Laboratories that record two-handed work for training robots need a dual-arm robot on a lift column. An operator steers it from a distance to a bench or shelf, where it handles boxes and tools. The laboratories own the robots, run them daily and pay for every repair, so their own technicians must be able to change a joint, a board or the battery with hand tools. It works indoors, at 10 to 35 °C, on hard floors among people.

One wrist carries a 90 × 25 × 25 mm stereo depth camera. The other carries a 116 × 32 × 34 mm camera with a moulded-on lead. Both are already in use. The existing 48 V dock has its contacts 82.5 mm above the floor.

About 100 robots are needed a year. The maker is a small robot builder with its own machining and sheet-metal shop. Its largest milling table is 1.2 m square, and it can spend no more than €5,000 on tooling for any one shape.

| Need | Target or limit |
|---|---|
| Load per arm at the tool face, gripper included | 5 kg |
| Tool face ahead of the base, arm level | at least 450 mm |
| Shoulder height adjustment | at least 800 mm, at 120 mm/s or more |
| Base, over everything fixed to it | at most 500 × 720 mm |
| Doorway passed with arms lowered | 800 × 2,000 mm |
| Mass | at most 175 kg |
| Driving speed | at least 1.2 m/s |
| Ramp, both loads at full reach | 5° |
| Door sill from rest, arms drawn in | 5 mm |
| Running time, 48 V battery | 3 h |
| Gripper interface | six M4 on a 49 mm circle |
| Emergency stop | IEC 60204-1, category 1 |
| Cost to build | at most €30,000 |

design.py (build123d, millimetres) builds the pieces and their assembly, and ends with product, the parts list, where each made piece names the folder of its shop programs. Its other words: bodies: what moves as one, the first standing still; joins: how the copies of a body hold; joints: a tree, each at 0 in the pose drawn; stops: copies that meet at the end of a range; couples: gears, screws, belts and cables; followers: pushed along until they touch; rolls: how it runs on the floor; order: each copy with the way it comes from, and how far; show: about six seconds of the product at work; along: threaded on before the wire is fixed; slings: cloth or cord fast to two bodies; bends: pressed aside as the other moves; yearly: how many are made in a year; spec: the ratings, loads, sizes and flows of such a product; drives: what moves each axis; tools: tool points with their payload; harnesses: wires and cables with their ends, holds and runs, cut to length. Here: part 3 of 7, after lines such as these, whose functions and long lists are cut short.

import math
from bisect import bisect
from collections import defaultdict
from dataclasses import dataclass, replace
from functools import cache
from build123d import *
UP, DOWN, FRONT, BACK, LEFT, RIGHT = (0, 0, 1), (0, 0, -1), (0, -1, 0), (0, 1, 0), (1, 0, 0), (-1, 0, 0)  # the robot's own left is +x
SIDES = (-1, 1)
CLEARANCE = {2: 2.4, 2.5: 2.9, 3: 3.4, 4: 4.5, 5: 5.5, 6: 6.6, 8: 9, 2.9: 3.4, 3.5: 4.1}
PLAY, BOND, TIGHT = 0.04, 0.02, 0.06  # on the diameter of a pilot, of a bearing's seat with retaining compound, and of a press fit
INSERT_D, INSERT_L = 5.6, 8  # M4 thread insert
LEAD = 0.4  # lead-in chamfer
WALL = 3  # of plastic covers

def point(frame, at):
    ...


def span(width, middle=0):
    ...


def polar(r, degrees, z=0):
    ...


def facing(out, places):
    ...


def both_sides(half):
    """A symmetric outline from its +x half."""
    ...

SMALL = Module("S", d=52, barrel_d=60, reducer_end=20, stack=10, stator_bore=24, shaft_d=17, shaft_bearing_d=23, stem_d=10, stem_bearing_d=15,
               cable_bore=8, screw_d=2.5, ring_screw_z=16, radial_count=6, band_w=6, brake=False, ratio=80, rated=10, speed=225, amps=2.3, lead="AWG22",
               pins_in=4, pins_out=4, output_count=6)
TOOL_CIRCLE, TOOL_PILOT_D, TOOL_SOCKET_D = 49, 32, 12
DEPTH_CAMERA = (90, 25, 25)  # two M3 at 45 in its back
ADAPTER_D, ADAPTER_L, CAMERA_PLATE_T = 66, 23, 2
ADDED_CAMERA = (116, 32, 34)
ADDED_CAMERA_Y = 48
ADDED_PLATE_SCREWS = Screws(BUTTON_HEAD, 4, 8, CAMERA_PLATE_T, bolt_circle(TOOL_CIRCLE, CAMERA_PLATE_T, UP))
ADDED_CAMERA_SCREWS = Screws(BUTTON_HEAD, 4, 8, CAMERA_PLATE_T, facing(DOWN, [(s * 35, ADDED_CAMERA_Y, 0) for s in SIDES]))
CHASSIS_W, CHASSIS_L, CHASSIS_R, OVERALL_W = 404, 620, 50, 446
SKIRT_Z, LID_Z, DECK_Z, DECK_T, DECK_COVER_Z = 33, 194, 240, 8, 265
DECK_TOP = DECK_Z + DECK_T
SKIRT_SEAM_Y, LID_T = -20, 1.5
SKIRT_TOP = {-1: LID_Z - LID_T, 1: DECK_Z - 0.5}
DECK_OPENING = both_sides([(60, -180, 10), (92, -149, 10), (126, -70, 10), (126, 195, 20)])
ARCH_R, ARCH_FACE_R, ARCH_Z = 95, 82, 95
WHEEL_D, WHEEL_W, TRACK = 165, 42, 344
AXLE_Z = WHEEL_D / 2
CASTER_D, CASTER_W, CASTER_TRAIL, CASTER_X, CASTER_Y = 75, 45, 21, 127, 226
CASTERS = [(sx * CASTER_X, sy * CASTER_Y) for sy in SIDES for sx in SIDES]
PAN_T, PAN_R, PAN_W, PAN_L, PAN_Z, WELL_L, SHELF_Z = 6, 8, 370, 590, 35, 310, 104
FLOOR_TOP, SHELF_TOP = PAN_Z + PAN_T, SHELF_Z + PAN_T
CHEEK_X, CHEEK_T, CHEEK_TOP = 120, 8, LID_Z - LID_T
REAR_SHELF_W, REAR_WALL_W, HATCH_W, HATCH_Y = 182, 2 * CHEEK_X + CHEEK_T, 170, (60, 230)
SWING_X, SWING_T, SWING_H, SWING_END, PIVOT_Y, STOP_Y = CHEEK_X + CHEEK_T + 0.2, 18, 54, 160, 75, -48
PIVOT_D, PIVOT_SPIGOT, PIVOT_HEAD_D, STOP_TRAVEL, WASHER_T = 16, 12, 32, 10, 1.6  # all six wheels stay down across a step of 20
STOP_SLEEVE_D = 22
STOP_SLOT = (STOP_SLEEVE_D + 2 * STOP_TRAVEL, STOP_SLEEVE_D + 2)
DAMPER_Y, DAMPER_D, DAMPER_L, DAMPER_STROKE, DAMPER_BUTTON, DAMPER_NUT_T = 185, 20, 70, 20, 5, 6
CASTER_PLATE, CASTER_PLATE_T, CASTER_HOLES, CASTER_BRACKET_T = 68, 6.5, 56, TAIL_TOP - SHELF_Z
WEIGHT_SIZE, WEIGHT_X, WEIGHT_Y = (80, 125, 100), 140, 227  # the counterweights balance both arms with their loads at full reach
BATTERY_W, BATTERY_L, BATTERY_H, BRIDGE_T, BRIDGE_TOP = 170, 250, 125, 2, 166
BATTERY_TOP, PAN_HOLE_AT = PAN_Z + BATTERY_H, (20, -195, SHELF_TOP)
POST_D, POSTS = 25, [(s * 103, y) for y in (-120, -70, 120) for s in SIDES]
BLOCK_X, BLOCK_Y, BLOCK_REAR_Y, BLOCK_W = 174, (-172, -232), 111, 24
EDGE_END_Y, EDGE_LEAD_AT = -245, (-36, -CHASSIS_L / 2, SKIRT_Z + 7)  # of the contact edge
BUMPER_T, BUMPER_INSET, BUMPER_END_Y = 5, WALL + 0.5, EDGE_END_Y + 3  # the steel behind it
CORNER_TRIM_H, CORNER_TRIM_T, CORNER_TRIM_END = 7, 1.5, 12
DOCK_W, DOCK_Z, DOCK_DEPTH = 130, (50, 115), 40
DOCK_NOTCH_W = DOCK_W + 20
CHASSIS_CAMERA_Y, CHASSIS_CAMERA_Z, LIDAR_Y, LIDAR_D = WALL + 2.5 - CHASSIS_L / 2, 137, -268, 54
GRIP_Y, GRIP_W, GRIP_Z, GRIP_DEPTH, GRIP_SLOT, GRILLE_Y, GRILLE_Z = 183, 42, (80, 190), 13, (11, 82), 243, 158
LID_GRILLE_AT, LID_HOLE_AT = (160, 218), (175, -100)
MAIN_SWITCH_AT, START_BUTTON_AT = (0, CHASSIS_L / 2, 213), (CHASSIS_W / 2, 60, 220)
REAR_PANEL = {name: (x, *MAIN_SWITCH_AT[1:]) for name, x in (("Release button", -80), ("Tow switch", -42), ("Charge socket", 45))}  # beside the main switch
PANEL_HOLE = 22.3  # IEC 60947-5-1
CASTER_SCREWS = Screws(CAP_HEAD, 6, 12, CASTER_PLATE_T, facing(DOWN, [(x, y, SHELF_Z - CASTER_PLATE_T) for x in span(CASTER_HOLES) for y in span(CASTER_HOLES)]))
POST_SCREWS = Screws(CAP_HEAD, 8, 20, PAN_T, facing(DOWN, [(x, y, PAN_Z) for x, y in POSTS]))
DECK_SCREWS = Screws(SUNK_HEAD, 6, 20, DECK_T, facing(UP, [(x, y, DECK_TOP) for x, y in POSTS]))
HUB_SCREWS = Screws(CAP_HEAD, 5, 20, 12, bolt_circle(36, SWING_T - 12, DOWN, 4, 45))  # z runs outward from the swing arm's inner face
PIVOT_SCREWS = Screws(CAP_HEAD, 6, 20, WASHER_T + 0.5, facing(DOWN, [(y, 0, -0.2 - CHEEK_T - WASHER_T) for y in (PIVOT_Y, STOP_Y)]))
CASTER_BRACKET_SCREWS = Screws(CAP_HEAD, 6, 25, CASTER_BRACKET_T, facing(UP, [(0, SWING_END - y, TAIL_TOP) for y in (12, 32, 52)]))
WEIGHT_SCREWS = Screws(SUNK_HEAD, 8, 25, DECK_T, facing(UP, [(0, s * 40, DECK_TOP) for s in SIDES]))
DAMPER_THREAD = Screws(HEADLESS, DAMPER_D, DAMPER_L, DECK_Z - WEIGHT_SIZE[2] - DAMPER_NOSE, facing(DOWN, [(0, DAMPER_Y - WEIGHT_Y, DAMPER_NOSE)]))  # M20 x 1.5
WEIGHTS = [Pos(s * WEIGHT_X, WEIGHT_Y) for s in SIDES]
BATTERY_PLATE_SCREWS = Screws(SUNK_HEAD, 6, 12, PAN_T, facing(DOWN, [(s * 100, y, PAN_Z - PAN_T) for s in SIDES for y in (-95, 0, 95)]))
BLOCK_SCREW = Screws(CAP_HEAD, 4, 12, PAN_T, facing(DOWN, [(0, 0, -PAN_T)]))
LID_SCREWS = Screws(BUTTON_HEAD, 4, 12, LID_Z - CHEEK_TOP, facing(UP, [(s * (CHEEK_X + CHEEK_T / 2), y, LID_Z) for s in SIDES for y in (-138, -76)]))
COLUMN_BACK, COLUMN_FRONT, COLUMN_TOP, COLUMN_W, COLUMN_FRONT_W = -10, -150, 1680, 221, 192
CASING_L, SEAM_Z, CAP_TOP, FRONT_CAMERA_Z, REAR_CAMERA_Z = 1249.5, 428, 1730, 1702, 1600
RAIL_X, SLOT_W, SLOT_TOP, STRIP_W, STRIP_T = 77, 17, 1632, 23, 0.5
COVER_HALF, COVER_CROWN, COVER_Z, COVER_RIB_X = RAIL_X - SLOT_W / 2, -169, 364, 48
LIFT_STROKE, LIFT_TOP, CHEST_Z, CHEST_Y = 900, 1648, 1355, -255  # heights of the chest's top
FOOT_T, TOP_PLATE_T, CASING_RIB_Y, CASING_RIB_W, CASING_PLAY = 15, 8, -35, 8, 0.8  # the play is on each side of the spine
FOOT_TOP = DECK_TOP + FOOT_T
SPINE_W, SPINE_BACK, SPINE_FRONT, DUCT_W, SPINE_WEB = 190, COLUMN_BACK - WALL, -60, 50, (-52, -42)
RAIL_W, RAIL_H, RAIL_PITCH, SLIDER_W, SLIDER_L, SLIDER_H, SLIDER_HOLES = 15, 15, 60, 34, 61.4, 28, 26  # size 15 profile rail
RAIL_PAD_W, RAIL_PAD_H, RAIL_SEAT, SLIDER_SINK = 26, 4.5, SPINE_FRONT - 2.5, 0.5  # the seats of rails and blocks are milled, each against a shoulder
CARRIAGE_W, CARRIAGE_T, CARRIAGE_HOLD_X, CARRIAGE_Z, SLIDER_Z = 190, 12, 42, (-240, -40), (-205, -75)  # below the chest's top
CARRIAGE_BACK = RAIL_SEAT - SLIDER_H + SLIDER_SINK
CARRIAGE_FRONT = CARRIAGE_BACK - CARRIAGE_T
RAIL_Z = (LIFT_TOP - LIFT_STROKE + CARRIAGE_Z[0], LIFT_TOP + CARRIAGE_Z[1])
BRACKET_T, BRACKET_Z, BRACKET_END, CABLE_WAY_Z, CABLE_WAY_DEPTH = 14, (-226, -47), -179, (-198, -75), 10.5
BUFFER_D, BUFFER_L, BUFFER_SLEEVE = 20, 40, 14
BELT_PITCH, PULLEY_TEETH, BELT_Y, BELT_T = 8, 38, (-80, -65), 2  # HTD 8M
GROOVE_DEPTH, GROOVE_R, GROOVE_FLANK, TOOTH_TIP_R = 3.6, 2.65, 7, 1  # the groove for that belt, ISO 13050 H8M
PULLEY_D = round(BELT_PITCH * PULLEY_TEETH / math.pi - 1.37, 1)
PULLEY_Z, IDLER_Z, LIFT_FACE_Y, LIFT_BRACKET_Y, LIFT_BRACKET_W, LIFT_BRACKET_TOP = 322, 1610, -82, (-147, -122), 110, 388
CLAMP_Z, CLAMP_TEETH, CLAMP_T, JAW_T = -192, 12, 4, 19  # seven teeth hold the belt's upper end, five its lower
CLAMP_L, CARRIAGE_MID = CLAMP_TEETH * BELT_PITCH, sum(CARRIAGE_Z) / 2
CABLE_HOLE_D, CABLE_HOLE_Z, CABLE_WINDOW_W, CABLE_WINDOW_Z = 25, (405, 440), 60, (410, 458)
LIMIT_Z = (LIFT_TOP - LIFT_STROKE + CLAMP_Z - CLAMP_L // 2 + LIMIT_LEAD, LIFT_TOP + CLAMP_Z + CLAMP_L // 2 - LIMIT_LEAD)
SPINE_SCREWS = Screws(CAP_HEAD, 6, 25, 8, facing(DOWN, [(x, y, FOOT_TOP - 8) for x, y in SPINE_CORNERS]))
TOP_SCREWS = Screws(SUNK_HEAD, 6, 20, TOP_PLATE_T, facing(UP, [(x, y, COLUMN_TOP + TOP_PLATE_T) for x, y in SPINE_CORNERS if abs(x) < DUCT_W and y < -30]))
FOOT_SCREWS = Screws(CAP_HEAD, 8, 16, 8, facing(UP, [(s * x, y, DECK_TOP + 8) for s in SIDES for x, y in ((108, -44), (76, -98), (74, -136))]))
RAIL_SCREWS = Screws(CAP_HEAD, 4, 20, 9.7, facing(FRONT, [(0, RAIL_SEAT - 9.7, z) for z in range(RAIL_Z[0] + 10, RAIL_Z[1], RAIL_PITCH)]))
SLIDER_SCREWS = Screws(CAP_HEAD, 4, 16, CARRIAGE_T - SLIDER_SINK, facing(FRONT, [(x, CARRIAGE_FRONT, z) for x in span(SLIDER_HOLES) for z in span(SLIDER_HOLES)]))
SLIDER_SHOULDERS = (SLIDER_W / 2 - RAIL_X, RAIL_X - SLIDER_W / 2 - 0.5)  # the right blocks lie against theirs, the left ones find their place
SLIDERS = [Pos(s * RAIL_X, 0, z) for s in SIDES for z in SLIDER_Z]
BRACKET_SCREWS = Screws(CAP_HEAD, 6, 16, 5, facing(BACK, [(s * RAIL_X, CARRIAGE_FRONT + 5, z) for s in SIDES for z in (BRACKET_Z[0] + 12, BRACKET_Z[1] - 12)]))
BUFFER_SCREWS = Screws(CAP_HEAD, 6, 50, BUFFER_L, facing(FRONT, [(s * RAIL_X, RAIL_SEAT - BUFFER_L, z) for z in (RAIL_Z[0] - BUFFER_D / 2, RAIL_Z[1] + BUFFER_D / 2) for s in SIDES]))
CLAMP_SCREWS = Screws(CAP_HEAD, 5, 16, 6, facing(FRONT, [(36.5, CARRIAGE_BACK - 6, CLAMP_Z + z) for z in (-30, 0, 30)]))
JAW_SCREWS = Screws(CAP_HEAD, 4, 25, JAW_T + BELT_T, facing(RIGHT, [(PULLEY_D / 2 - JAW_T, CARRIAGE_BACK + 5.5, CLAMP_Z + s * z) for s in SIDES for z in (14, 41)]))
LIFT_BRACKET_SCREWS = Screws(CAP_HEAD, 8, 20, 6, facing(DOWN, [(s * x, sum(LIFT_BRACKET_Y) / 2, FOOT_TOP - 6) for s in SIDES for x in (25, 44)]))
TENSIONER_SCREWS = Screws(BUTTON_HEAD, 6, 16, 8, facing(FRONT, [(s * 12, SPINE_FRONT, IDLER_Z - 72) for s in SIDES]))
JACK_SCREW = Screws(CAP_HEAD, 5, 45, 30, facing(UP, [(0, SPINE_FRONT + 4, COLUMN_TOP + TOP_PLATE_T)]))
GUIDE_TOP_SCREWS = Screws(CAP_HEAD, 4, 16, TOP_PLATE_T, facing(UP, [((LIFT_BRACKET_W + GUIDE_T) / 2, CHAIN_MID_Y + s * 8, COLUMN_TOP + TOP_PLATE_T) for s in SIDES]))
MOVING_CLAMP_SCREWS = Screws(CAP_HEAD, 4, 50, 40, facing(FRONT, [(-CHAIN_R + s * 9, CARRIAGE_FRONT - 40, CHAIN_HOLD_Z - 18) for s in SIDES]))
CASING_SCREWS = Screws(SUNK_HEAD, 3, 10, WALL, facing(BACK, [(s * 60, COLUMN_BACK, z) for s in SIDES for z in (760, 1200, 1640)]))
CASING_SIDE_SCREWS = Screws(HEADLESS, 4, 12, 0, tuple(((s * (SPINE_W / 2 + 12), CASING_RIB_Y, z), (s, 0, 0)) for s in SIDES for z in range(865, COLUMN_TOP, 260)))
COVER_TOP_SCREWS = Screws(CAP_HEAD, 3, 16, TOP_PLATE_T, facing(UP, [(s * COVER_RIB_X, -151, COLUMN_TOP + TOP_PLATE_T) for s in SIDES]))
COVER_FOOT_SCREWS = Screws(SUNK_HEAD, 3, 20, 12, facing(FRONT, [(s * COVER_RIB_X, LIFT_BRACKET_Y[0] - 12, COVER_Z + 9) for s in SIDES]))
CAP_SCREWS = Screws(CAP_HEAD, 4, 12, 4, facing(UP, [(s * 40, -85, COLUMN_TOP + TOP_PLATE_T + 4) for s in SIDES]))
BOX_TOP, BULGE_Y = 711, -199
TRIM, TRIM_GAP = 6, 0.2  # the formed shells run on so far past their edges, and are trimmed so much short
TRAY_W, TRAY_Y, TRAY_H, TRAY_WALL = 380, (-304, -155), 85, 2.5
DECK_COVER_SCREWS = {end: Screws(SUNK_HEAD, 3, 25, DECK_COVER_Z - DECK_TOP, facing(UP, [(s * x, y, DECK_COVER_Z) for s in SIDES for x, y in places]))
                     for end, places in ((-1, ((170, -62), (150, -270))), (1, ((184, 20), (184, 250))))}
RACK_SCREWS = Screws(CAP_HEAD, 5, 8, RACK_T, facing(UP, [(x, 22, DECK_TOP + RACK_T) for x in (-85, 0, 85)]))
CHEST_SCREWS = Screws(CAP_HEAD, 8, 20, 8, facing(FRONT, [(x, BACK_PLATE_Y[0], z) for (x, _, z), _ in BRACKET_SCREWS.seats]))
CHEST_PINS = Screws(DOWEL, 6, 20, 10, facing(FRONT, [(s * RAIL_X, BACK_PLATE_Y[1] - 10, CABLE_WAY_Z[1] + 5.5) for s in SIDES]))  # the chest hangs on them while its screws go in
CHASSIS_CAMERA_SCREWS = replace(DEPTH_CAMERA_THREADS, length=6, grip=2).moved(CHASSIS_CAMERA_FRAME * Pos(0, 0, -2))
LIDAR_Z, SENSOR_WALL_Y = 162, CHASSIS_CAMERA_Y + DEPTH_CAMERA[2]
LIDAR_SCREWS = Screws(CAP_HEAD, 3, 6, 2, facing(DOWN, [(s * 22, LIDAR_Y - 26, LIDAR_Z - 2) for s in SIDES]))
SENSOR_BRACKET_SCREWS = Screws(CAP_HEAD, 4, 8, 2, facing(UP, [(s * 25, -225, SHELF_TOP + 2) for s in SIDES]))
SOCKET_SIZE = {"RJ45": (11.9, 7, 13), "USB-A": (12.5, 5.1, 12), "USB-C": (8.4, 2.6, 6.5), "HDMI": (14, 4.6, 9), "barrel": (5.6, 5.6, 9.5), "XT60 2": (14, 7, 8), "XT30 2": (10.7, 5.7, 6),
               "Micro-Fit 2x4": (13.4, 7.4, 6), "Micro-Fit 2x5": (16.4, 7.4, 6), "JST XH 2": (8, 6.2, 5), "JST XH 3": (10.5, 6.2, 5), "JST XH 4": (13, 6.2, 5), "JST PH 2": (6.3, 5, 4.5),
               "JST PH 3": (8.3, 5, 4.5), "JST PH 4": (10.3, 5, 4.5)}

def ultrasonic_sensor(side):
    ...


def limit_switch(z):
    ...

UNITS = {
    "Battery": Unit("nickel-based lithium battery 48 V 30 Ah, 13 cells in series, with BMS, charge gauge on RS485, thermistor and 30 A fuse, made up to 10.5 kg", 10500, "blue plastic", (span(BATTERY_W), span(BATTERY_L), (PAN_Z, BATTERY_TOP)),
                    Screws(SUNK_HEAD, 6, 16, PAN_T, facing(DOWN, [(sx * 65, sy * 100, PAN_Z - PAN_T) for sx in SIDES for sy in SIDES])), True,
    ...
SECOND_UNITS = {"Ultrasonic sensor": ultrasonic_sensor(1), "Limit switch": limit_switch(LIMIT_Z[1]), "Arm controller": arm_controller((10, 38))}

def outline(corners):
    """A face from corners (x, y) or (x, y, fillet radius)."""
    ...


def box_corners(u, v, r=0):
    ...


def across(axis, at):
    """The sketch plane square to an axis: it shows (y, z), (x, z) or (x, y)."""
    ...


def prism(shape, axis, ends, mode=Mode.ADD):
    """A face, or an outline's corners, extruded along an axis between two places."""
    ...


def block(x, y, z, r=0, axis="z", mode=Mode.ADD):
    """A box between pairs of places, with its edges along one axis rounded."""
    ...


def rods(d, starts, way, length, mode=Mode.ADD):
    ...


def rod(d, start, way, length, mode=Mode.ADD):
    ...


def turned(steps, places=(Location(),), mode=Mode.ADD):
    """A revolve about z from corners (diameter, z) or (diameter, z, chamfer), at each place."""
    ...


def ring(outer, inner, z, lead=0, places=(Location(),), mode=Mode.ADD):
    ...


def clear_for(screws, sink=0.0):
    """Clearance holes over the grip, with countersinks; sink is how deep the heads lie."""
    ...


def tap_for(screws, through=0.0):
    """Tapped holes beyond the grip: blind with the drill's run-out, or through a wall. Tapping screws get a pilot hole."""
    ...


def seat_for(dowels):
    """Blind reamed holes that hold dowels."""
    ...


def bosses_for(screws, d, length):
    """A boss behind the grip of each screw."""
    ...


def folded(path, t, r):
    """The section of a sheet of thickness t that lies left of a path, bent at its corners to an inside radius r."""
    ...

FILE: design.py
@cache
def make_camera_glass():
    w, h, _ = DEPTH_CAMERA
    with BuildPart() as glass:
        block(span(w - 3.2), span(h - 3.2), (-1, -0.1), 9.4)
        rods(8, [(x, 0, -0.5) for x in (-32, -18, 3, 32)], UP, 1, Mode.SUBTRACT)
    return glass.part


def make_added_camera_plate():
    with BuildPart() as plate:
        with BuildSketch():
            add(outline(both_sides([(20, 10), (46, ADDED_CAMERA_Y - 12, 5), (46, ADDED_CAMERA_Y + 10, 5)])))
            Circle(SMALL.barrel_d / 2 + 1)
            Circle(TOOL_PILOT_D / 2, mode=Mode.SUBTRACT)
        extrude(amount=CAMERA_PLATE_T)
        clear_for(ADDED_PLATE_SCREWS)
        clear_for(ADDED_CAMERA_SCREWS)
    return plate.part


def make_added_camera():
    w, h, depth = ADDED_CAMERA
    with BuildPart() as camera:
        block(span(w), span(h, ADDED_CAMERA_Y), (CAMERA_PLATE_T, CAMERA_PLATE_T + depth), 4)
        rods(12, [(x, ADDED_CAMERA_Y, CAMERA_PLATE_T + depth) for x in (-38, 0, 38)], DOWN, 1, Mode.SUBTRACT)
        tap_for(ADDED_CAMERA_SCREWS)
    return camera.part


# ================================================================ bought units in boxes
@cache
def make_unit(name):
    unit = UNITS[name]
    home = unit.origin.inverse()
    w, d, h = (b - a for a, b in unit.box)
    with BuildPart() as case:
        Box(w, d, h)
        chamfer(case.edges(), 1)
        for by, at, out, row in unit.sockets.values():
            with BuildSketch(Plane(point(home, at), x_dir=row, z_dir=out)):
                Rectangle(*SOCKET_SIZE[by][:2])
            extrude(amount=-SOCKET_SIZE[by][2], mode=Mode.SUBTRACT)
        if unit.tapped:
            tap_for(unit.screws.moved(home))
        else:
            clear_for(unit.screws.moved(home), max(w, d, h))
        if name == "Front camera":
            rod(14, (0, -d / 2, 0), FRONT, 10)
        elif name == "Charging contacts":
            with Locations(*[(x, -d / 2, 0) for x in span(w / 2)]):
                Box(20, 6, h - 10)
        elif name == "Main computer":
            with Locations(*[(x, d / 2, 0) for x in range(-48, 37, 7)]):
                Box(4, 8, h - 12, mode=Mode.SUBTRACT)
    return case.part


def hold_units(*names, wall=0.0):
    """The holes that a plate needs for these units."""
    for unit in [units[n] for n in names for units in (UNITS, SECOND_UNITS) if n in units]:
        if unit.tapped:
            clear_for(unit.screws)
        else:
            tap_for(unit.screws, wall)


# ================================================================ chassis
def chassis_plan(inset=0.0):
    return box_corners(span(CHASSIS_W - 2 * inset), span(CHASSIS_L - 2 * inset), CHASSIS_R - inset)


def half_space(side, y):
    """Keeps what lies in front of y (side -1) or behind it."""
    block(span(2 * OVERALL_W), sorted((y, side * CHASSIS_L)), (-CAP_TOP, CAP_TOP), mode=Mode.INTERSECT)


def wheel_frame(side):
    """x runs to the rear, z outward from the swing arm's inner face."""
    return Location(Plane((side * SWING_X, 0, AXLE_Z), x_dir=BACK, z_dir=(side, 0, 0)))


def skirt_block_frames(end):
    rows = [(y, SHELF_TOP) for y in BLOCK_Y] if end < 0 else [(BLOCK_REAR_Y, FLOOR_TOP)]
    at_the_back = Pos(0, (CHASSIS_L - CHASSIS_W) / 2 + BLOCK_X, SHELF_TOP) * Rot(0, 0, 90)
    return [Pos(s * BLOCK_X, y, z) * Rot(0, 0, 90 - 90 * s) for s in SIDES for y, z in rows] + [at_the_back] * (end > 0)


def caster_bracket_frame(side):
    return Pos(side * (SWING_X + SWING_T / 2), 0, SHELF_Z + CASTER_BRACKET_T / 2) * Rot(0, 90 - 90 * side, 0)


SHELF_UNITS = ("Fuse block", "Wheel driver", "Navigation computer", "Safety controller", "Charge switch")


def make_chassis_pan():
    """A well for the battery between two shelves; the front one reaches out to the skirt, the rear one leaves room for the swing arms' casters."""
    end, well, nose, side = PAN_L / 2, WELL_L / 2, BUMPER_INSET - CHASSIS_L / 2, CHASSIS_W / 2 - BUMPER_INSET
    with BuildPart() as pan:
        prism(folded([(nose, SHELF_Z), (-well, SHELF_Z), (-well, PAN_Z), (well, PAN_Z), (well, SHELF_Z), (end, SHELF_Z)], PAN_T, PAN_R), "x", span(CHASSIS_W))
        edge, notch, dock = PAN_W / 2, (TRACK - WHEEL_W) / 2 - 6, DOCK_NOTCH_W / 2
        prism(both_sides([(dock, 40 - end, 6), (dock, nose, 3), (side, nose, CHASSIS_R - BUMPER_INSET), (side, BUMPER_END_Y + 4, 6), (edge, BUMPER_END_Y + 24, 6),
                          (edge, -92, 6), (notch, -92, 6), (notch, 92, 6), (edge, 92, 6), (edge, 130, 6),
                          (REAR_WALL_W / 2, 130, 3), (REAR_WALL_W / 2, 170, 3), (REAR_SHELF_W / 2, 170, 6), (REAR_SHELF_W / 2, end, 6)]), "z", (0, LID_Z), Mode.INTERSECT)
        for x, y in CASTERS[:2]:
            tap_for(CASTER_SCREWS.moved(Pos(x, y)), PAN_T)
        rod(CABLE_HOLE_D, PAN_HOLE_AT, DOWN, PAN_T, Mode.SUBTRACT)
        block(span(BATTERY_W + 4), span(BATTERY_L + 4), (PAN_Z, FLOOR_TOP), 3, mode=Mode.SUBTRACT)
        tap_for(BATTERY_PLATE_SCREWS, PAN_T)
        clear_for(POST_SCREWS)
        hold_units(*SHELF_UNITS)
        tap_for(SENSOR_BRACKET_SCREWS, PAN_T)
        for frame in skirt_block_frames(-1) + skirt_block_frames(1):
            clear_for(BLOCK_SCREW.moved(frame))
    return pan.part


def make_bumper_plate():
    """Welded under the front shelf's edge, it backs the skirt behind the whole contact edge."""
    with BuildPart() as plate:
        prism(chassis_plan(BUMPER_INSET), "z", (SKIRT_Z, SHELF_Z))
        prism(chassis_plan(BUMPER_INSET + BUMPER_T), "z", (SKIRT_Z, SHELF_Z), Mode.SUBTRACT)
        half_space(-1, BUMPER_END_Y)
        block(span(DOCK_NOTCH_W), (-CHASSIS_L / 2, BUMPER_END_Y), (DOCK_Z[0] - 0.5, LID_Z), 3, "y", Mode.SUBTRACT)
        rod(7, EDGE_LEAD_AT, BACK, BUMPER_INSET + BUMPER_T, Mode.SUBTRACT)
    return plate.part


def make_battery_plate():
    """With the robot on blocks and its plugs pulled through the deck's hatch, the battery comes out downward on it."""
    with BuildPart() as plate:
        block(span(240), span(276), (PAN_Z - PAN_T, PAN_Z), 10)
        rods(18, [(x, y, PAN_Z) for x, y in POSTS], DOWN, PAN_T, Mode.SUBTRACT)
        clear_for(BATTERY_PLATE_SCREWS)
        hold_units("Battery")
    return plate.part


def make_cable_bridge():
    """Welded between the cheeks; it carries the cables over the battery."""
    half, end = BATTERY_W / 2, 114
    with BuildPart() as bridge:
        tabs = [corner for a, b in ((-48, -18), (72, 100)) for corner in ((half, a, 3), (CHEEK_X, a), (CHEEK_X, b), (half, b, 3))]
        prism(both_sides([(half, -end, 6), *tabs, (half, end, 6)]), "z", (BRIDGE_TOP - BRIDGE_T, BRIDGE_TOP))
        (x0, y, _), (x1, _, _) = (UNITS["Battery"].sockets[name][1] for name in ("out", "charge"))
        block((x0 - 15, x1 + 12), (y - 14, CHASSIS_L), (BATTERY_TOP, BRIDGE_TOP), 4, mode=Mode.SUBTRACT)
    return bridge.part


@cache
def make_cable_bush():
    """Lines a cable's hole; its flange lies on z = 0."""
    with BuildPart() as bush:
        d = CABLE_HOLE_D + 0.2
        turned([(22, -10, 0.4), (d, -10, 0.6), (d, 0), (28, 0), (28, 1.5, 0.4), (22, 1.5, 1)])
    return bush.part


@cache
def make_chassis_cheek():
    """Welded across the well; carries a swing arm. It lies about x = 0."""
    half = WELL_L / 2 - PAN_T
    with BuildPart() as cheek:
        prism(both_sides([(half - 10, FLOOR_TOP), (half, FLOOR_TOP + 10), (half, CHEEK_TOP, 3)]), "x", span(CHEEK_T))
        rod(42, (-CHEEK_T, 0, AXLE_Z), LEFT, 2 * CHEEK_T, Mode.SUBTRACT)
        rods(PIVOT_SPIGOT, [(-CHEEK_T, y, AXLE_Z) for y in (PIVOT_Y, STOP_Y)], LEFT, 2 * CHEEK_T, Mode.SUBTRACT)
        tap_for(LID_SCREWS.moved(Pos(CHEEK_X + CHEEK_T / 2, 0)))
    return cheek.part


@cache
def make_counterweight():
    w, length, h = WEIGHT_SIZE
    with BuildPart() as weight:
        block(span(w), span(length), (DECK_Z - h, DECK_Z))
        tap_for(WEIGHT_SCREWS)
        tap_for(DAMPER_THREAD)
    return weight.part


@cache
def make_damper_body():
    with BuildPart() as body:
        turned([(6.06, 0), (DAMPER_D, 0, 1), (DAMPER_D, DAMPER_L, 1), (0, DAMPER_L), (0, 17 + DAMPER_STROKE), (14, 17 + DAMPER_STROKE), (14, 10), (6.06, 10)])
    return body.part


@cache
def make_damper_rod():
    """At the middle of its stroke."""
    button, piston = -DAMPER_STROKE / 2, 10 + DAMPER_STROKE / 2
    with BuildPart() as plunger:
        turned([(0, button - DAMPER_BUTTON), (12, button - DAMPER_BUTTON, 2), (12, button), (6, button), (6, piston), (13.94, piston), (13.94, piston + 6), (0, piston + 6)])
    return plunger.part


@cache
def make_damper_nut():
    with BuildPart() as nut:
        with BuildSketch():
            RegularPolygon(24 / 2, 6, major_radius=False)
            Circle(DAMPER_D / 2, mode=Mode.SUBTRACT)
        extrude(amount=-DAMPER_NUT_T)
    return nut.part


@cache
def make_deck_post():
    with BuildPart() as post:
        turned([(0, FLOOR_TOP), (POST_D, FLOOR_TOP, 0.5), (POST_D, DECK_Z, 0.5), (0, DECK_Z)])
        tap_for(replace(POST_SCREWS, seats=facing(DOWN, [(0, 0, PAN_Z)])))
        tap_for(replace(DECK_SCREWS, seats=facing(UP, [(0, 0, DECK_TOP)])))
    return post.part


def make_deck():
    with BuildPart() as deck:
        prism(chassis_plan(), "z", (DECK_Z, DECK_TOP))
        block(span(HATCH_W), HATCH_Y, (DECK_Z, DECK_TOP), 10, mode=Mode.SUBTRACT)  # the hatch, open under the control box
        for screws in (DECK_SCREWS, *(WEIGHT_SCREWS.moved(at) for at in WEIGHTS)):
            clear_for(screws)
        for s in SIDES:  # to reach the lift drive's screws
            block(span(36, s * 34.5), span(16, sum(LIFT_BRACKET_Y) / 2), (DECK_Z, DECK_TOP), 7, mode=Mode.SUBTRACT)
        for screws in (FOOT_SCREWS, RACK_SCREWS, *DECK_COVER_SCREWS.values()):
            tap_for(screws, DECK_T)
    return deck.part


@cache
def make_swing_arm():
    with BuildPart() as arm:
        tail = SHELF_Z - AXLE_Z
        edge = [(STOP_Y - 20, SWING_H / 2, 10), (20, SWING_H / 2, 20), (40, tail, 20), (SWING_END, tail, 2)]
        prism(edge + [(x, -y, r) for x, y, r in reversed(edge)], "z", (0, SWING_T))
        for d, x in ((PIVOT_D + 2, PIVOT_Y), (16, 0)):
            rod(d, (x, 0, 0), UP, SWING_T, Mode.SUBTRACT)
        with BuildSketch(), Locations((STOP_Y, 0)):
            SlotOverall(*STOP_SLOT, rotation=90)
        extrude(amount=SWING_T, mode=Mode.SUBTRACT)
        clear_for(HUB_SCREWS, SWING_T)
        for s in SIDES:  # the caster's bracket goes on whichever edge is on top
            tap_for(CASTER_BRACKET_SCREWS.moved(wheel_frame(s).inverse() * Pos(s * (SWING_X + SWING_T / 2), 0)))
    return arm.part


@cache
def make_caster_bracket():
    """Carries a rear caster on the swing arm's tail. It lies about z = 0, and is turned over for the right side."""
    x = CASTER_X - SWING_X - SWING_T / 2
    (inner, outer), (front, back), edge = span(CASTER_PLATE, x), span(CASTER_PLATE, CASTER_Y), 1 - SWING_T / 2
    level = Pos(0, 0, -SHELF_Z - CASTER_BRACKET_T / 2)
    with BuildPart() as bracket:
        prism([(edge, SWING_END - 64, 3), (outer, SWING_END - 64, 6), (outer, back, 6), (inner, back, 6), (inner, front, 6), (edge, front - 16, 10)], "z", span(CASTER_BRACKET_T))
        clear_for(CASTER_BRACKET_SCREWS.moved(level))
        tap_for(CASTER_SCREWS.moved(level * Pos(x, CASTER_Y)), CASTER_BRACKET_T)
    return bracket.part


@cache
def make_pivot_pin():
    """Its spigot takes the wheel's load into the cheek."""
    with BuildPart() as pin:
        start, end, d = 0.3 - CHEEK_T, SWING_T + 0.2, PIVOT_D - 0.05
        turned([(0, start), (PIVOT_SPIGOT - PLAY, start, LEAD), (PIVOT_SPIGOT - PLAY, -0.2), (d, -0.2, 0.3), (d, end), (PIVOT_HEAD_D, end), (PIVOT_HEAD_D, end + 3, 0.5), (0, end + 3)])
        tap_for(replace(PIVOT_SCREWS, seats=facing(DOWN, [(0, 0, start - PIVOT_SCREWS.grip)])))
    return pin.part


@cache
def make_pivot_bush():
    with BuildPart() as bush:
        ring(PIVOT_D + 2 + TIGHT, PIVOT_D, span(15, SWING_T / 2), 0.3)
    return bush.part


@cache
def make_stop_sleeve():
    with BuildPart() as sleeve:
        ring(STOP_SLEEVE_D, PIVOT_D - 0.1, span(SWING_T - 1, SWING_T / 2), 0.5)
    return sleeve.part


@cache
def make_pin_washer():
    with BuildPart() as washer:
        ring(18, 6.4, (-WASHER_T, 0))
    return washer.part


WHEEL_Z = span(WHEEL_W, TRACK / 2 - SWING_X)

@cache
def make_hub_stator():
    a, b = WHEEL_Z
    with BuildPart() as stator:
        turned([(0, 2), (16 - PLAY, 2, 0.5), (16 - PLAY, SWING_T), (50, SWING_T), (50, a + 6), (118, a + 6), (118, b - 6), (0, b - 6)])
        tap_for(HUB_SCREWS)
    return stator.part


@cache
def make_hub_wheel():
    a, b = WHEEL_Z
    with BuildPart() as wheel:
        turned([(50.1, a), (WHEEL_D, a), (WHEEL_D, b), (128, b), (124, b - 2), (0, b - 2), (0, b - 5.8), (119, b - 5.8), (119, a + 5.8), (50.1, a + 5.8)])
        fillet(wheel.edges().filter_by(GeomType.CIRCLE).group_by(SortBy.RADIUS)[-1], 7)
    return wheel.part


@cache
def make_caster_plate():
    with BuildPart() as plate:
        block(span(CASTER_PLATE), span(CASTER_PLATE), (SHELF_Z - CASTER_PLATE_T, SHELF_Z), 6)
        turned([(0, SHELF_Z - 17), (30, SHELF_Z - 17), (30, SHELF_Z - 12), (20, SHELF_Z - 12), (20, SHELF_Z), (0, SHELF_Z)])
        clear_for(CASTER_SCREWS)
    return plate.part


@cache
def make_caster_fork():
    top = SHELF_Z - CASTER_PLATE_T - 0.1
    with BuildPart() as fork:
        rod(46, (0, 0, top), DOWN, 16)
        prism([(-20, top - 15), (20, top - 15), (CASTER_TRAIL + 14, CASTER_D / 2 - 12, 8), (CASTER_TRAIL - 12, CASTER_D / 2 - 12, 8)], "x", span(10))
        turned([(0, SHELF_Z - 17.1), (30.1, SHELF_Z - 17.1), (30.1, SHELF_Z - 11.9), (20.1, SHELF_Z - 11.9), (20.1, top), (0, top)], mode=Mode.SUBTRACT)
        rod(10.1, (-10, CASTER_TRAIL, CASTER_D / 2), LEFT, 20, Mode.SUBTRACT)
    return fork.part


@cache
def make_caster_wheel():
    half = [(10, 5.3), (CASTER_D, 5.3, 2), (CASTER_D, CASTER_W / 2, 2), (56, CASTER_W / 2), (52, CASTER_W / 2 - 3), (0, CASTER_W / 2 - 3)]
    with BuildPart() as wheel:
        turned(half + [(p[0], -p[1], *p[2:]) for p in reversed(half)])
    return wheel.part


def arch_outline(r):
    with BuildSketch(mode=Mode.PRIVATE) as arch:
        with BuildLine():
            Polyline((-r, ARCH_Z), (-r, SKIRT_Z), (r, SKIRT_Z), (r, ARCH_Z))
            ThreePointArc((r, ARCH_Z), (0, ARCH_Z + r), (-r, ARCH_Z))
        make_face()
    return arch.face()


def skirt(end):
    top = SKIRT_TOP[end]
    prism(chassis_plan(), "z", (SKIRT_Z, top))
    prism(chassis_plan(WALL), "z", (SKIRT_Z, top), Mode.SUBTRACT)
    half_space(end, SKIRT_SEAM_Y + end * 0.2)


def make_front_skirt():
    front = (-CHASSIS_L / 2, WALL - CHASSIS_L / 2)
    with BuildPart() as panel:
        skirt(-1)
        block(span(DOCK_W + 0.4), front, (DOCK_Z[0] - 0.2, DOCK_Z[1] + 0.2), mode=Mode.SUBTRACT)
        block(span(88), front, span(24, CHASSIS_CAMERA_Z), 11, "y", Mode.SUBTRACT)
        rod(10, EDGE_LEAD_AT, BACK, WALL, Mode.SUBTRACT)
    return panel.part


def make_rear_skirt():
    with BuildPart() as panel:
        skirt(1)
        block(span(OVERALL_W), span(GRIP_W + 0.4, GRIP_Y), (GRIP_Z[0] - 0.2, GRIP_Z[1] + 0.2), mode=Mode.SUBTRACT)
        grille = [polar(r, k * 360 / n) for r, n in ((0, 1), (7.5, 6), (15, 12)) for k in range(n)]
        rods(3.6, [(-OVERALL_W / 2, GRILLE_Y + u, GRILLE_Z + v) for u, v, _ in grille], LEFT, OVERALL_W, Mode.SUBTRACT)
        rods(PANEL_HOLE, [MAIN_SWITCH_AT, *REAR_PANEL.values()], FRONT, WALL, Mode.SUBTRACT)
        rod(PANEL_HOLE, START_BUTTON_AT, RIGHT, WALL, Mode.SUBTRACT)
    return panel.part


@cache
def make_skirt_block():
    """Glued inside a skirt, and screwed to the pan from below, so that the skirt comes off the finished robot."""
    reach = CHASSIS_W / 2 - WALL - BLOCK_X
    with BuildPart() as bracket:
        prism([(-8, 0), (reach, 0), (reach, 26), (reach - 4, 26), (reach - 14, INSERT_L), (-8, INSERT_L)], "y", span(BLOCK_W))
        rod(INSERT_D, (0, 0, 0), UP, INSERT_L, Mode.SUBTRACT)
    return bracket.part


@cache
def make_corner_trim():
    """A strip round a skirt's upper corner; the origin is at its top, on the corner's axis."""
    with BuildPart() as trim:
        for r, mode in ((CHASSIS_R + CORNER_TRIM_T, Mode.ADD), (CHASSIS_R, Mode.SUBTRACT)):
            prism([(-CORNER_TRIM_END, -CORNER_TRIM_END), (r, -CORNER_TRIM_END), (r, r, r), (-CORNER_TRIM_END, r)], "z", (-CORNER_TRIM_H, 0), mode)
    return trim.part


@cache
def make_wheel_arch():
    """It stands on x = 0, the skirt's face, and covers the skirts' seam."""
    depth = (OVERALL_W - CHASSIS_W) / 2
    with BuildPart() as arch:
        loft([across("x", 0) * arch_outline(ARCH_R), across("x", depth) * arch_outline(ARCH_FACE_R)])
        loft([across("x", 0) * arch_outline(ARCH_R - 6), across("x", depth - 2) * arch_outline(ARCH_FACE_R - 2)], mode=Mode.SUBTRACT)
    return arch.part


def recess(w, h, depth, taper):
    """A pocket that is let into a skirt from inside: its mouth is on z = 0, and it is glued by its flange."""
    block(span(w + 12), span(h + 6), (-WALL - 2, -WALL))
    block(span(w), span(h), (-WALL, 0))
    for inset, top, floor, mode in ((0, -WALL, -depth - WALL, Mode.ADD), (2.5, 0, -depth, Mode.SUBTRACT)):
        loft([across("z", z) * outline(box_corners(span(w - 2 * less), span(h - 2 * less))) for z, less in ((top, inset), (floor, inset + taper))], mode=mode)


DOCK_FRAME = Location(Plane((0, -CHASSIS_L / 2, sum(DOCK_Z) / 2), x_dir=(1, 0, 0), z_dir=FRONT))


def make_dock_recess():
    with BuildPart() as pocket:
        height = DOCK_Z[1] - DOCK_Z[0]
        recess(DOCK_W, height, DOCK_DEPTH, 10)
        block(span(DOCK_NOTCH_W), (-height, -height / 2), (-DOCK_DEPTH, 0), mode=Mode.SUBTRACT)  # no flange where the bumper plate passes
        block(span(20, 10), span(14), (-DOCK_DEPTH - WALL, -DOCK_DEPTH), 2, mode=Mode.SUBTRACT)
        clear_for(UNITS["Charging contacts"].screws.moved(DOCK_FRAME.inverse()))
    return pocket.part


@cache
def make_grip_recess():
    with BuildPart() as pocket:
        recess(GRIP_W, GRIP_Z[1] - GRIP_Z[0], GRIP_DEPTH, 9)
        block(*map(span, GRIP_SLOT), (-GRIP_DEPTH - WALL / 2, -GRIP_DEPTH), 5, mode=Mode.SUBTRACT)
    return pocket.part


def make_chassis_lid():
    """The floor and the back wall of the lidar's gap."""
    with BuildPart() as lid:
        prism(folded([(-CHASSIS_L / 2, LID_Z - LID_T), (SKIRT_SEAM_Y, LID_Z - LID_T), (SKIRT_SEAM_Y, DECK_Z - 1)], LID_T, LID_T), "x", span(CHASSIS_W))
        prism(chassis_plan(), "z", (SKIRT_Z, DECK_Z), Mode.INTERSECT)
        rods(POST_D + 2, [(x, y, LID_Z) for x, y in POSTS], DOWN, LID_T, Mode.SUBTRACT)
        block(span(64), span(64, LIDAR_Y), (LID_Z - LID_T, LID_Z), 3, mode=Mode.SUBTRACT)
        rods(14, [ultrasonic_sensor(s).sockets["data"][1] for s in SIDES], DOWN, LID_T, Mode.SUBTRACT)
        rods(6.5, [(s * LID_HOLE_AT[0], LID_HOLE_AT[1], LID_Z) for s in SIDES], DOWN, LID_T, Mode.SUBTRACT)
        with BuildSketch(across("y", SKIRT_SEAM_Y)), Locations(LID_GRILLE_AT):  # an oval grille
            for column in range(-2, 3):
                with Locations((4.5 * column, 0)), GridLocations(0, 5, 1, 7 - abs(column) - abs(column) // 2):
                    Circle(2.8 / 2)
        extrude(amount=LID_T, mode=Mode.SUBTRACT)
        hold_units("Ultrasonic sensor")
        clear_for(LID_SCREWS)
    return lid.part


def make_sensor_bracket():
    """Carries the lidar over the chassis' depth camera."""
    with BuildPart() as bracket:
        prism(folded([(LIDAR_Y - 34, LIDAR_Z - 2), (SENSOR_WALL_Y, LIDAR_Z - 2), (SENSOR_WALL_Y, SHELF_TOP), (-215, SHELF_TOP)], 2, 2), "x", span(70))
        for screws in (LIDAR_SCREWS, CHASSIS_CAMERA_SCREWS, SENSOR_BRACKET_SCREWS):
            clear_for(screws)
    return bracket.part


def make_lidar():
    with BuildPart() as lidar:
        block(span(62), span(62, LIDAR_Y), (LIDAR_Z, LID_Z + 2), 3)
        turned([(0, LID_Z), (LIDAR_D, LID_Z), (LIDAR_D - 6, DECK_Z - 5, 2), (0, DECK_Z - 5)], [Pos(0, LIDAR_Y)])
        block(span(13.4), (LIDAR_Y + 25, LIDAR_Y + 31), span(7.4, LIDAR_Z + 14), mode=Mode.SUBTRACT)
        rods(5, [(x, y, LID_Z + 2) for x in span(50) for y in span(50, LIDAR_Y)], DOWN, 1.5, Mode.SUBTRACT)  # its case screws
        tap_for(LIDAR_SCREWS)
    return lidar.part


def make_contact_edge():
    with BuildPart() as edge:
        prism(chassis_plan(-8), "z", (SKIRT_Z, DOCK_Z[0] - 1))
        fillet(edge.edges().filter_by(Plane.XY), 5)
        prism(chassis_plan(), "z", (SKIRT_Z, DOCK_Z[0]), Mode.SUBTRACT)
        half_space(-1, EDGE_END_Y)
    return edge.part


@cache
def make_panel_button(head_d, height):
    """A 22 mm panel switch without its ring nut; the panel's face is z = 0."""
    with BuildPart() as button:
        turned([(0, -34), (21, -34), (21, -10), (22, -10), (22, 0), (29, 0), (29, height * 0.4), (head_d - 6, height * 0.4), (head_d, height * 0.6), (head_d, height, 3), (0, height)])
    return button.part


def make_tow_switch():
    with BuildPart() as switch:
        add(make_panel_button(26, 10))
        block(span(2), span(8), (0, 10), mode=Mode.SUBTRACT)  # for its key
    return switch.part


def make_charge_socket():
    with BuildPart() as socket:
        add(make_panel_button(26, 10))
        ring(17, 14, (0, 10), mode=Mode.SUBTRACT)
        rods(3, [(x, 0, 0) for x in span(7)], UP, 10, Mode.SUBTRACT)
    return socket.part


@cache
def make_panel_nut():
    with BuildPart() as nut:
        ring(29, 22, (-WALL - 5, -WALL))
    return nut.part


def deck_form(wall=0.0):
    with BuildPart(mode=Mode.PRIVATE) as form:
        extrude(across("z", DECK_TOP) * outline(chassis_plan(1 + wall)), DECK_COVER_Z - wall - DECK_TOP, taper=4)
        fillet(form.edges().group_by(Axis.Z)[-1], 7 - wall)
    return form.part


def deck_cover(end):
    add(deck_form())
    add(deck_form(WALL), mode=Mode.SUBTRACT)
    half_space(end, COLUMN_BACK + end * TRIM_GAP)
    split(bisect_by=across("z", DECK_TOP + TRIM_GAP))
    prism(DECK_OPENING, "z", (DECK_TOP, DECK_COVER_Z), Mode.SUBTRACT)
    clear_for(DECK_COVER_SCREWS[end])


@cache
def make_cover_spacer():
    with BuildPart() as spacer:
        ring(10, 3.4, (DECK_TOP, DECK_COVER_Z - WALL))
    return spacer.part


def make_front_deck_cover():
    with BuildPart() as cover:
        deck_cover(-1)
    return cover.part


def make_rear_deck_cover():
    with BuildPart() as cover:
        deck_cover(1)
    return cover.part


def crown_circle(half, crown):
    """Radius and centre y of the arc that leaves the column's front at a half width and reaches out to the crown."""
    rise = COLUMN_FRONT - crown
    r = (half ** 2 + rise ** 2) / (2 * rise)
    return r, crown + r


def tray_form(wall=0.0, rim=TRAY_H):
    r, centre = crown_circle(COLUMN_FRONT_W / 2, BULGE_Y)
    with BuildPart(mode=Mode.PRIVATE) as form:
        with BuildSketch(Plane.XY.offset(rim)) as plan:
            add(outline(both_sides([(TRAY_W / 2, TRAY_Y[0], 36), (TRAY_W / 2, TRAY_Y[1], 36)])))
            with Locations((0, centre)):
                Circle(r + 1.5, mode=Mode.SUBTRACT)
            fillet(plan.vertices().group_by(Axis.Y)[-1].sort_by_distance((0, TRAY_Y[1], 0))[:2], 30)
            if wall:
                offset(amount=(rim - TRAY_H) * math.tan(math.radians(3)) - wall)
        extrude(amount=wall - rim)
        draft([f for f in form.faces() if abs(f.normal_at().Z) < 0.1], Plane.XY.offset(rim), -3)
        fillet(form.edges().group_by(Axis.Z)[0], 8 - wall)
    return form.part


def make_tray():
    with BuildPart() as tray:
        add(tray_form())
        add(tray_form(TRAY_WALL), mode=Mode.SUBTRACT)
    return tray.part


# ================================================================ column and lift
def make_column_foot():
    with BuildPart() as foot:
        prism(both_sides([(86, -146.5, 6), (120, -66, 12), (120, -8, 6)]), "z", (DECK_TOP, FOOT_TOP))
        for screws in (FOOT_SCREWS, SPINE_SCREWS, LIFT_BRACKET_SCREWS):
            clear_for(screws, FOOT_T)
    return foot.part


def spine_section(milled=True):
    """Two cells under the rails, a cable duct behind the web, and a groove for the tensioner in front of it. Each rail lies against a shoulder on its inner side."""
    x, duct, (inner, outer), top = SPINE_W / 2, DUCT_W / 2, span(RAIL_PAD_W, RAIL_X), SPINE_FRONT - RAIL_PAD_H
    seat = [(RAIL_X - RAIL_W / 2, top), (RAIL_X - RAIL_W / 2, RAIL_SEAT), (outer, RAIL_SEAT)] if milled else [(outer, top, 0.5)]
    pad = [(inner, SPINE_FRONT, 1), (inner, top, 0.5), *seat, (outer, SPINE_FRONT, 1)]
    with BuildSketch(mode=Mode.PRIVATE) as section:
        add(outline(both_sides([(duct, SPINE_WEB[0], 0.5), (duct, SPINE_FRONT, 1), *pad, (x, SPINE_FRONT, 2), (x, SPINE_BACK, 4), (duct, SPINE_BACK, 2), (duct, SPINE_WEB[1], 3)])))
        for s in SIDES:
            add(outline(box_corners(sorted((s * (duct + 6), s * (x - 6))), (SPINE_FRONT + 9, SPINE_BACK - 6), 15)), mode=Mode.SUBTRACT)
    return section.face()


def make_spine():
    with BuildPart() as spine:
        prism(spine_section(), "z", (FOOT_TOP, COLUMN_TOP))
        tap_for(SPINE_SCREWS)
        tap_for(TOP_SCREWS)
        for screws in (*(RAIL_SCREWS.moved(Pos(s * RAIL_X, 0)) for s in SIDES), BUFFER_SCREWS, TENSIONER_SCREWS, CASING_SCREWS):
            tap_for(screws, 14)
        hold_units("Rear camera", "Limit switch", wall=10)
        rods(CABLE_HOLE_D, [(0, SPINE_WEB[0], z) for z in CABLE_HOLE_Z], BACK, 10, Mode.SUBTRACT)
        rods(12, [limit_switch(z).sockets["out"][1] for z in LIMIT_Z], BACK, 10, Mode.SUBTRACT)
    return spine.part


def column_plan(inset=0.0):
    return both_sides([(COLUMN_FRONT_W / 2 - inset, COLUMN_FRONT + inset, max(4 - inset, 1)), (COLUMN_W / 2 + 2 - inset, COLUMN_BACK - inset, 16 - inset)])


def casing_section():
    with BuildSketch(mode=Mode.PRIVATE) as section:
        add(outline(column_plan()))
        add(outline(column_plan(WALL)), mode=Mode.SUBTRACT)
        with Locations((0, COLUMN_FRONT)):
            Rectangle(2 * RAIL_X + SLOT_W, 4 * WALL, mode=Mode.SUBTRACT)
        for s in SIDES:  # set screws in these ribs are run in until they touch the spine: they steady the legs and can't draw them in
            add(outline(box_corners(sorted((s * (SPINE_W / 2 + CASING_PLAY), s * (SPINE_W / 2 + CASING_SIDE_SCREWS.length + 1))), span(CASING_RIB_W, CASING_RIB_Y), 0.5)))
    return section.face()


def make_casing():
    with BuildPart() as casing:
        prism(casing_section(), "z", (COLUMN_TOP - CASING_L, COLUMN_TOP))
        rod(16, (0, COLUMN_BACK, REAR_CAMERA_Z), FRONT, WALL, Mode.SUBTRACT)
        block(span(CABLE_WINDOW_W), (SPINE_BACK, COLUMN_BACK), CABLE_WINDOW_Z, 8, "y", Mode.SUBTRACT)
        clear_for(CASING_SCREWS)
        tap_for(replace(CASING_SIDE_SCREWS, grip=-WALL), CASING_SIDE_SCREWS.length + WALL)
    return casing.part


def crowned_plan(half, crown, back, inset=0.0):
    """A strip with the front cover's kind of arc at its front."""
    r, centre = crown_circle(half, crown)
    with BuildSketch(mode=Mode.PRIVATE) as plan:
        x = half - inset
        y = centre - math.sqrt((r - inset) ** 2 - x ** 2)
        with BuildLine():
            ThreePointArc((-x, y), (0, crown + inset), (x, y))
            Polyline((x, y), (x, back), (-x, back), (-x, y))
        make_face()
    return plan.face()


def front_cover_section():
    back = LIFT_BRACKET_Y[0]
    with BuildSketch(mode=Mode.PRIVATE) as section:
        add(crowned_plan(COVER_HALF, COVER_CROWN, back))
        add(crowned_plan(COVER_HALF, COVER_CROWN, 0, WALL), mode=Mode.SUBTRACT)
        for s in SIDES:
            add(outline([(s * (COVER_RIB_X - 3), back, 1), (s * (COVER_RIB_X + 3), back, 1), (s * (COVER_RIB_X + 3), back - 10), (s * (COVER_RIB_X - 3), back - 12.5)]))
    return section.face()


def make_front_cover():
    with BuildPart() as cover:
        prism(front_cover_section(), "z", (COVER_Z, COLUMN_TOP))
        tap_for(COVER_TOP_SCREWS)
        clear_for(COVER_FOOT_SCREWS, 3)
    return cover.part


@cache
def make_slot_strip():
    """A brush behind a slot, stuck to the casing's lip; its bristles part round the carriage's bracket."""
    with BuildPart() as strip:
        block(span(STRIP_W), span(STRIP_T), (SEAM_Z, SLOT_TOP + 8))
        block((-STRIP_W, SLOT_W - STRIP_W / 2), span(STRIP_T), [CHEST_Z + z for z in BRACKET_Z], mode=Mode.SUBTRACT)
    return strip.part


def make_top_plate():
    with BuildPart() as plate:
        prism(both_sides([(22, -140, 4), (26, -155, 2), (51, -154.5, 2), (66, -143, 4), (66, -20, 4)]), "z", (COLUMN_TOP, COLUMN_TOP + TOP_PLATE_T))
        block(span(46), (-42, -15), (COLUMN_TOP, CAP_TOP), 5, mode=Mode.SUBTRACT)
        for screws in (TOP_SCREWS, JACK_SCREW, GUIDE_TOP_SCREWS, COVER_TOP_SCREWS):
            clear_for(screws)
        tap_for(CAP_SCREWS, TOP_PLATE_T)
    return plate.part


def make_column_cap():
    facet = COVER_CROWN + 4
    with BuildPart() as cap:
        for wall, mode in ((0, Mode.ADD), (2.5, Mode.SUBTRACT)):
            with BuildPart(mode=mode) as form:
                prism(column_plan(1 + wall), "z", (COLUMN_TOP, CAP_TOP))
                shoulder = [(COLUMN_W / 2 + 3 - wall, COLUMN_TOP - 40), (COLUMN_FRONT_W / 2 - 6 - wall, CAP_TOP - 2 - wall, 34 - wall)]
                prism(both_sides(shoulder), "y", (COVER_CROWN, 0), Mode.INTERSECT)
                with BuildPart() as middle:
                    prism(crowned_plan(COVER_HALF, COVER_CROWN, COLUMN_BACK - 1 - wall, wall), "z", (COLUMN_TOP, CAP_TOP - wall))
                    fillet(middle.edges().group_by(Axis.Z)[-1], 4 - wall)
                    prism([(facet + wall, COLUMN_TOP), (facet + wall, CAP_TOP - 17), (COVER_CROWN - 1, CAP_TOP - 12 + wall), (COVER_CROWN - 1, COLUMN_TOP)], "x", span(COLUMN_W), Mode.SUBTRACT)
        for s in SIDES:  # tongues close the slots' tops
            block(span(SLOT_W - 0.6, s * RAIL_X), (COLUMN_FRONT, COLUMN_FRONT + WALL), (SLOT_TOP, COLUMN_TOP + 4))
        rods(13, [(x, y, z - CAP_SCREWS.grip) for (x, y, z), _ in CAP_SCREWS.seats], UP, CAP_TOP - COLUMN_TOP - TOP_PLATE_T - 1)
        clear_for(CAP_SCREWS, CAP_TOP - COLUMN_TOP)
        bosses_for(UNITS["Front camera"].screws, 7, 7.5)
        hold_units("Front camera")
        rod(14.6, (0, COVER_CROWN, FRONT_CAMERA_Z), BACK, 10, Mode.SUBTRACT)
    return cap.part


def rail_section(play=0.0):
    w, top = RAIL_W / 2 + play, RAIL_SEAT - RAIL_H - play
    return both_sides([(w, RAIL_SEAT), (w, RAIL_SEAT - 6), (w - 2, RAIL_SEAT - 8), (w - 2, RAIL_SEAT - 9.5), (w, RAIL_SEAT - 11.5), (w, top)])


@cache
def make_rail():
    with BuildPart() as rail:
        prism(rail_section(), "z", RAIL_Z)
        clear_for(RAIL_SCREWS, RAIL_H)
    return rail.part


@cache
def make_rail_block():
    with BuildPart() as slider:
        block(span(SLIDER_W), (RAIL_SEAT - SLIDER_H, RAIL_SEAT - 4.3), span(SLIDER_L))
        prism(rail_section(0.04), "z", span(SLIDER_L), Mode.SUBTRACT)
        tap_for(SLIDER_SCREWS)
    return slider.part


@cache
def make_buffer():
    with BuildPart() as buffer:
        ring(BUFFER_SLEEVE, 6.4, (-BUFFER_L, 0))
        ring(BUFFER_D, BUFFER_SLEEVE, (2.5 - BUFFER_L, 0))
    return buffer.part


def make_carriage():
    with BuildPart() as plate:
        block(span(CARRIAGE_W), (CARRIAGE_FRONT, CARRIAGE_BACK), CARRIAGE_Z, 4, "y")
        block(span(56), (CARRIAGE_FRONT, CARRIAGE_BACK), span(100, CARRIAGE_MID - 15), 12, "y", Mode.SUBTRACT)
        for s, edge in zip(SIDES, SLIDER_SHOULDERS):
            block(sorted((edge, s * CARRIAGE_W)), (CARRIAGE_BACK - SLIDER_SINK, CARRIAGE_BACK), CARRIAGE_Z, mode=Mode.SUBTRACT)
        for place in SLIDERS:
            clear_for(SLIDER_SCREWS.moved(place))
        rods(CLEARANCE[6], [(s * CARRIAGE_HOLD_X, CARRIAGE_FRONT, CARRIAGE_MID) for s in SIDES], BACK, CARRIAGE_T, Mode.SUBTRACT)  # hold it on the mill
        clear_for(BRACKET_SCREWS, CARRIAGE_T)
        clear_for(CLAMP_SCREWS, CARRIAGE_T)
        tap_for(MOVING_CLAMP_SCREWS, CARRIAGE_T)
    return plate.part


BRACKET_FRAMES = [Pos(s * RAIL_X, 0, sum(BRACKET_Z) / 2) * Rot(0, 90 + 90 * s, 0) for s in SIDES]


@cache
def make_carriage_bracket():
    """Reaches through a slot to the chest; the cables lie in its channel."""
    home = BRACKET_FRAMES[0].inverse()
    with BuildPart() as bracket:
        block(span(BRACKET_T), (BRACKET_END, CARRIAGE_FRONT), span(BRACKET_Z[1] - BRACKET_Z[0]))
        block((BRACKET_T / 2 - CABLE_WAY_DEPTH, BRACKET_T), (BRACKET_END, CARRIAGE_FRONT), span(CABLE_WAY_Z[1] - CABLE_WAY_Z[0]), mode=Mode.SUBTRACT)
        tap_for(BRACKET_SCREWS.moved(home))
        tap_for(CHEST_SCREWS.moved(home * Pos(0, CHEST_Y)))
        for frame in BRACKET_FRAMES:  # the pin goes in whichever end is on top
            seat_for(CHEST_PINS.moved(frame.inverse() * Pos(0, CHEST_Y)))
    return bracket.part


def make_belt():
    with BuildPart() as belt:
        with BuildSketch(across("y", BELT_Y[1])):
            with Locations((0, (PULLEY_Z + IDLER_Z) / 2)):
                SlotCenterToCenter(IDLER_Z - PULLEY_Z, PULLEY_D + 2 * BELT_T, rotation=90)
                SlotCenterToCenter(IDLER_Z - PULLEY_Z, PULLEY_D, rotation=90, mode=Mode.SUBTRACT)
        extrude(amount=BELT_Y[1] - BELT_Y[0])
    return belt.part


def make_belt_clamp():
    """Holds the belt's ends down in the jaw."""
    back = PULLEY_D / 2 + BELT_T
    with BuildPart() as clamp:
        block((back, back + CLAMP_T), (CARRIAGE_BACK + 0.5, BELT_Y[1]), span(CLAMP_L, CLAMP_Z), 2, "x")
        tap_for(JAW_SCREWS, CLAMP_T)
    return clamp.part


def belt_groove():
    """The room for one belt tooth, below a rim on x = 0: a round floor between leaning flanks."""
    flank = math.radians(GROOVE_FLANK)
    apex = GROOVE_R - GROOVE_DEPTH - GROOVE_R / math.sin(flank)
    return outline([(apex, 0, GROOVE_R), *[(1, s * (1 - apex) * math.tan(flank)) for s in SIDES]])
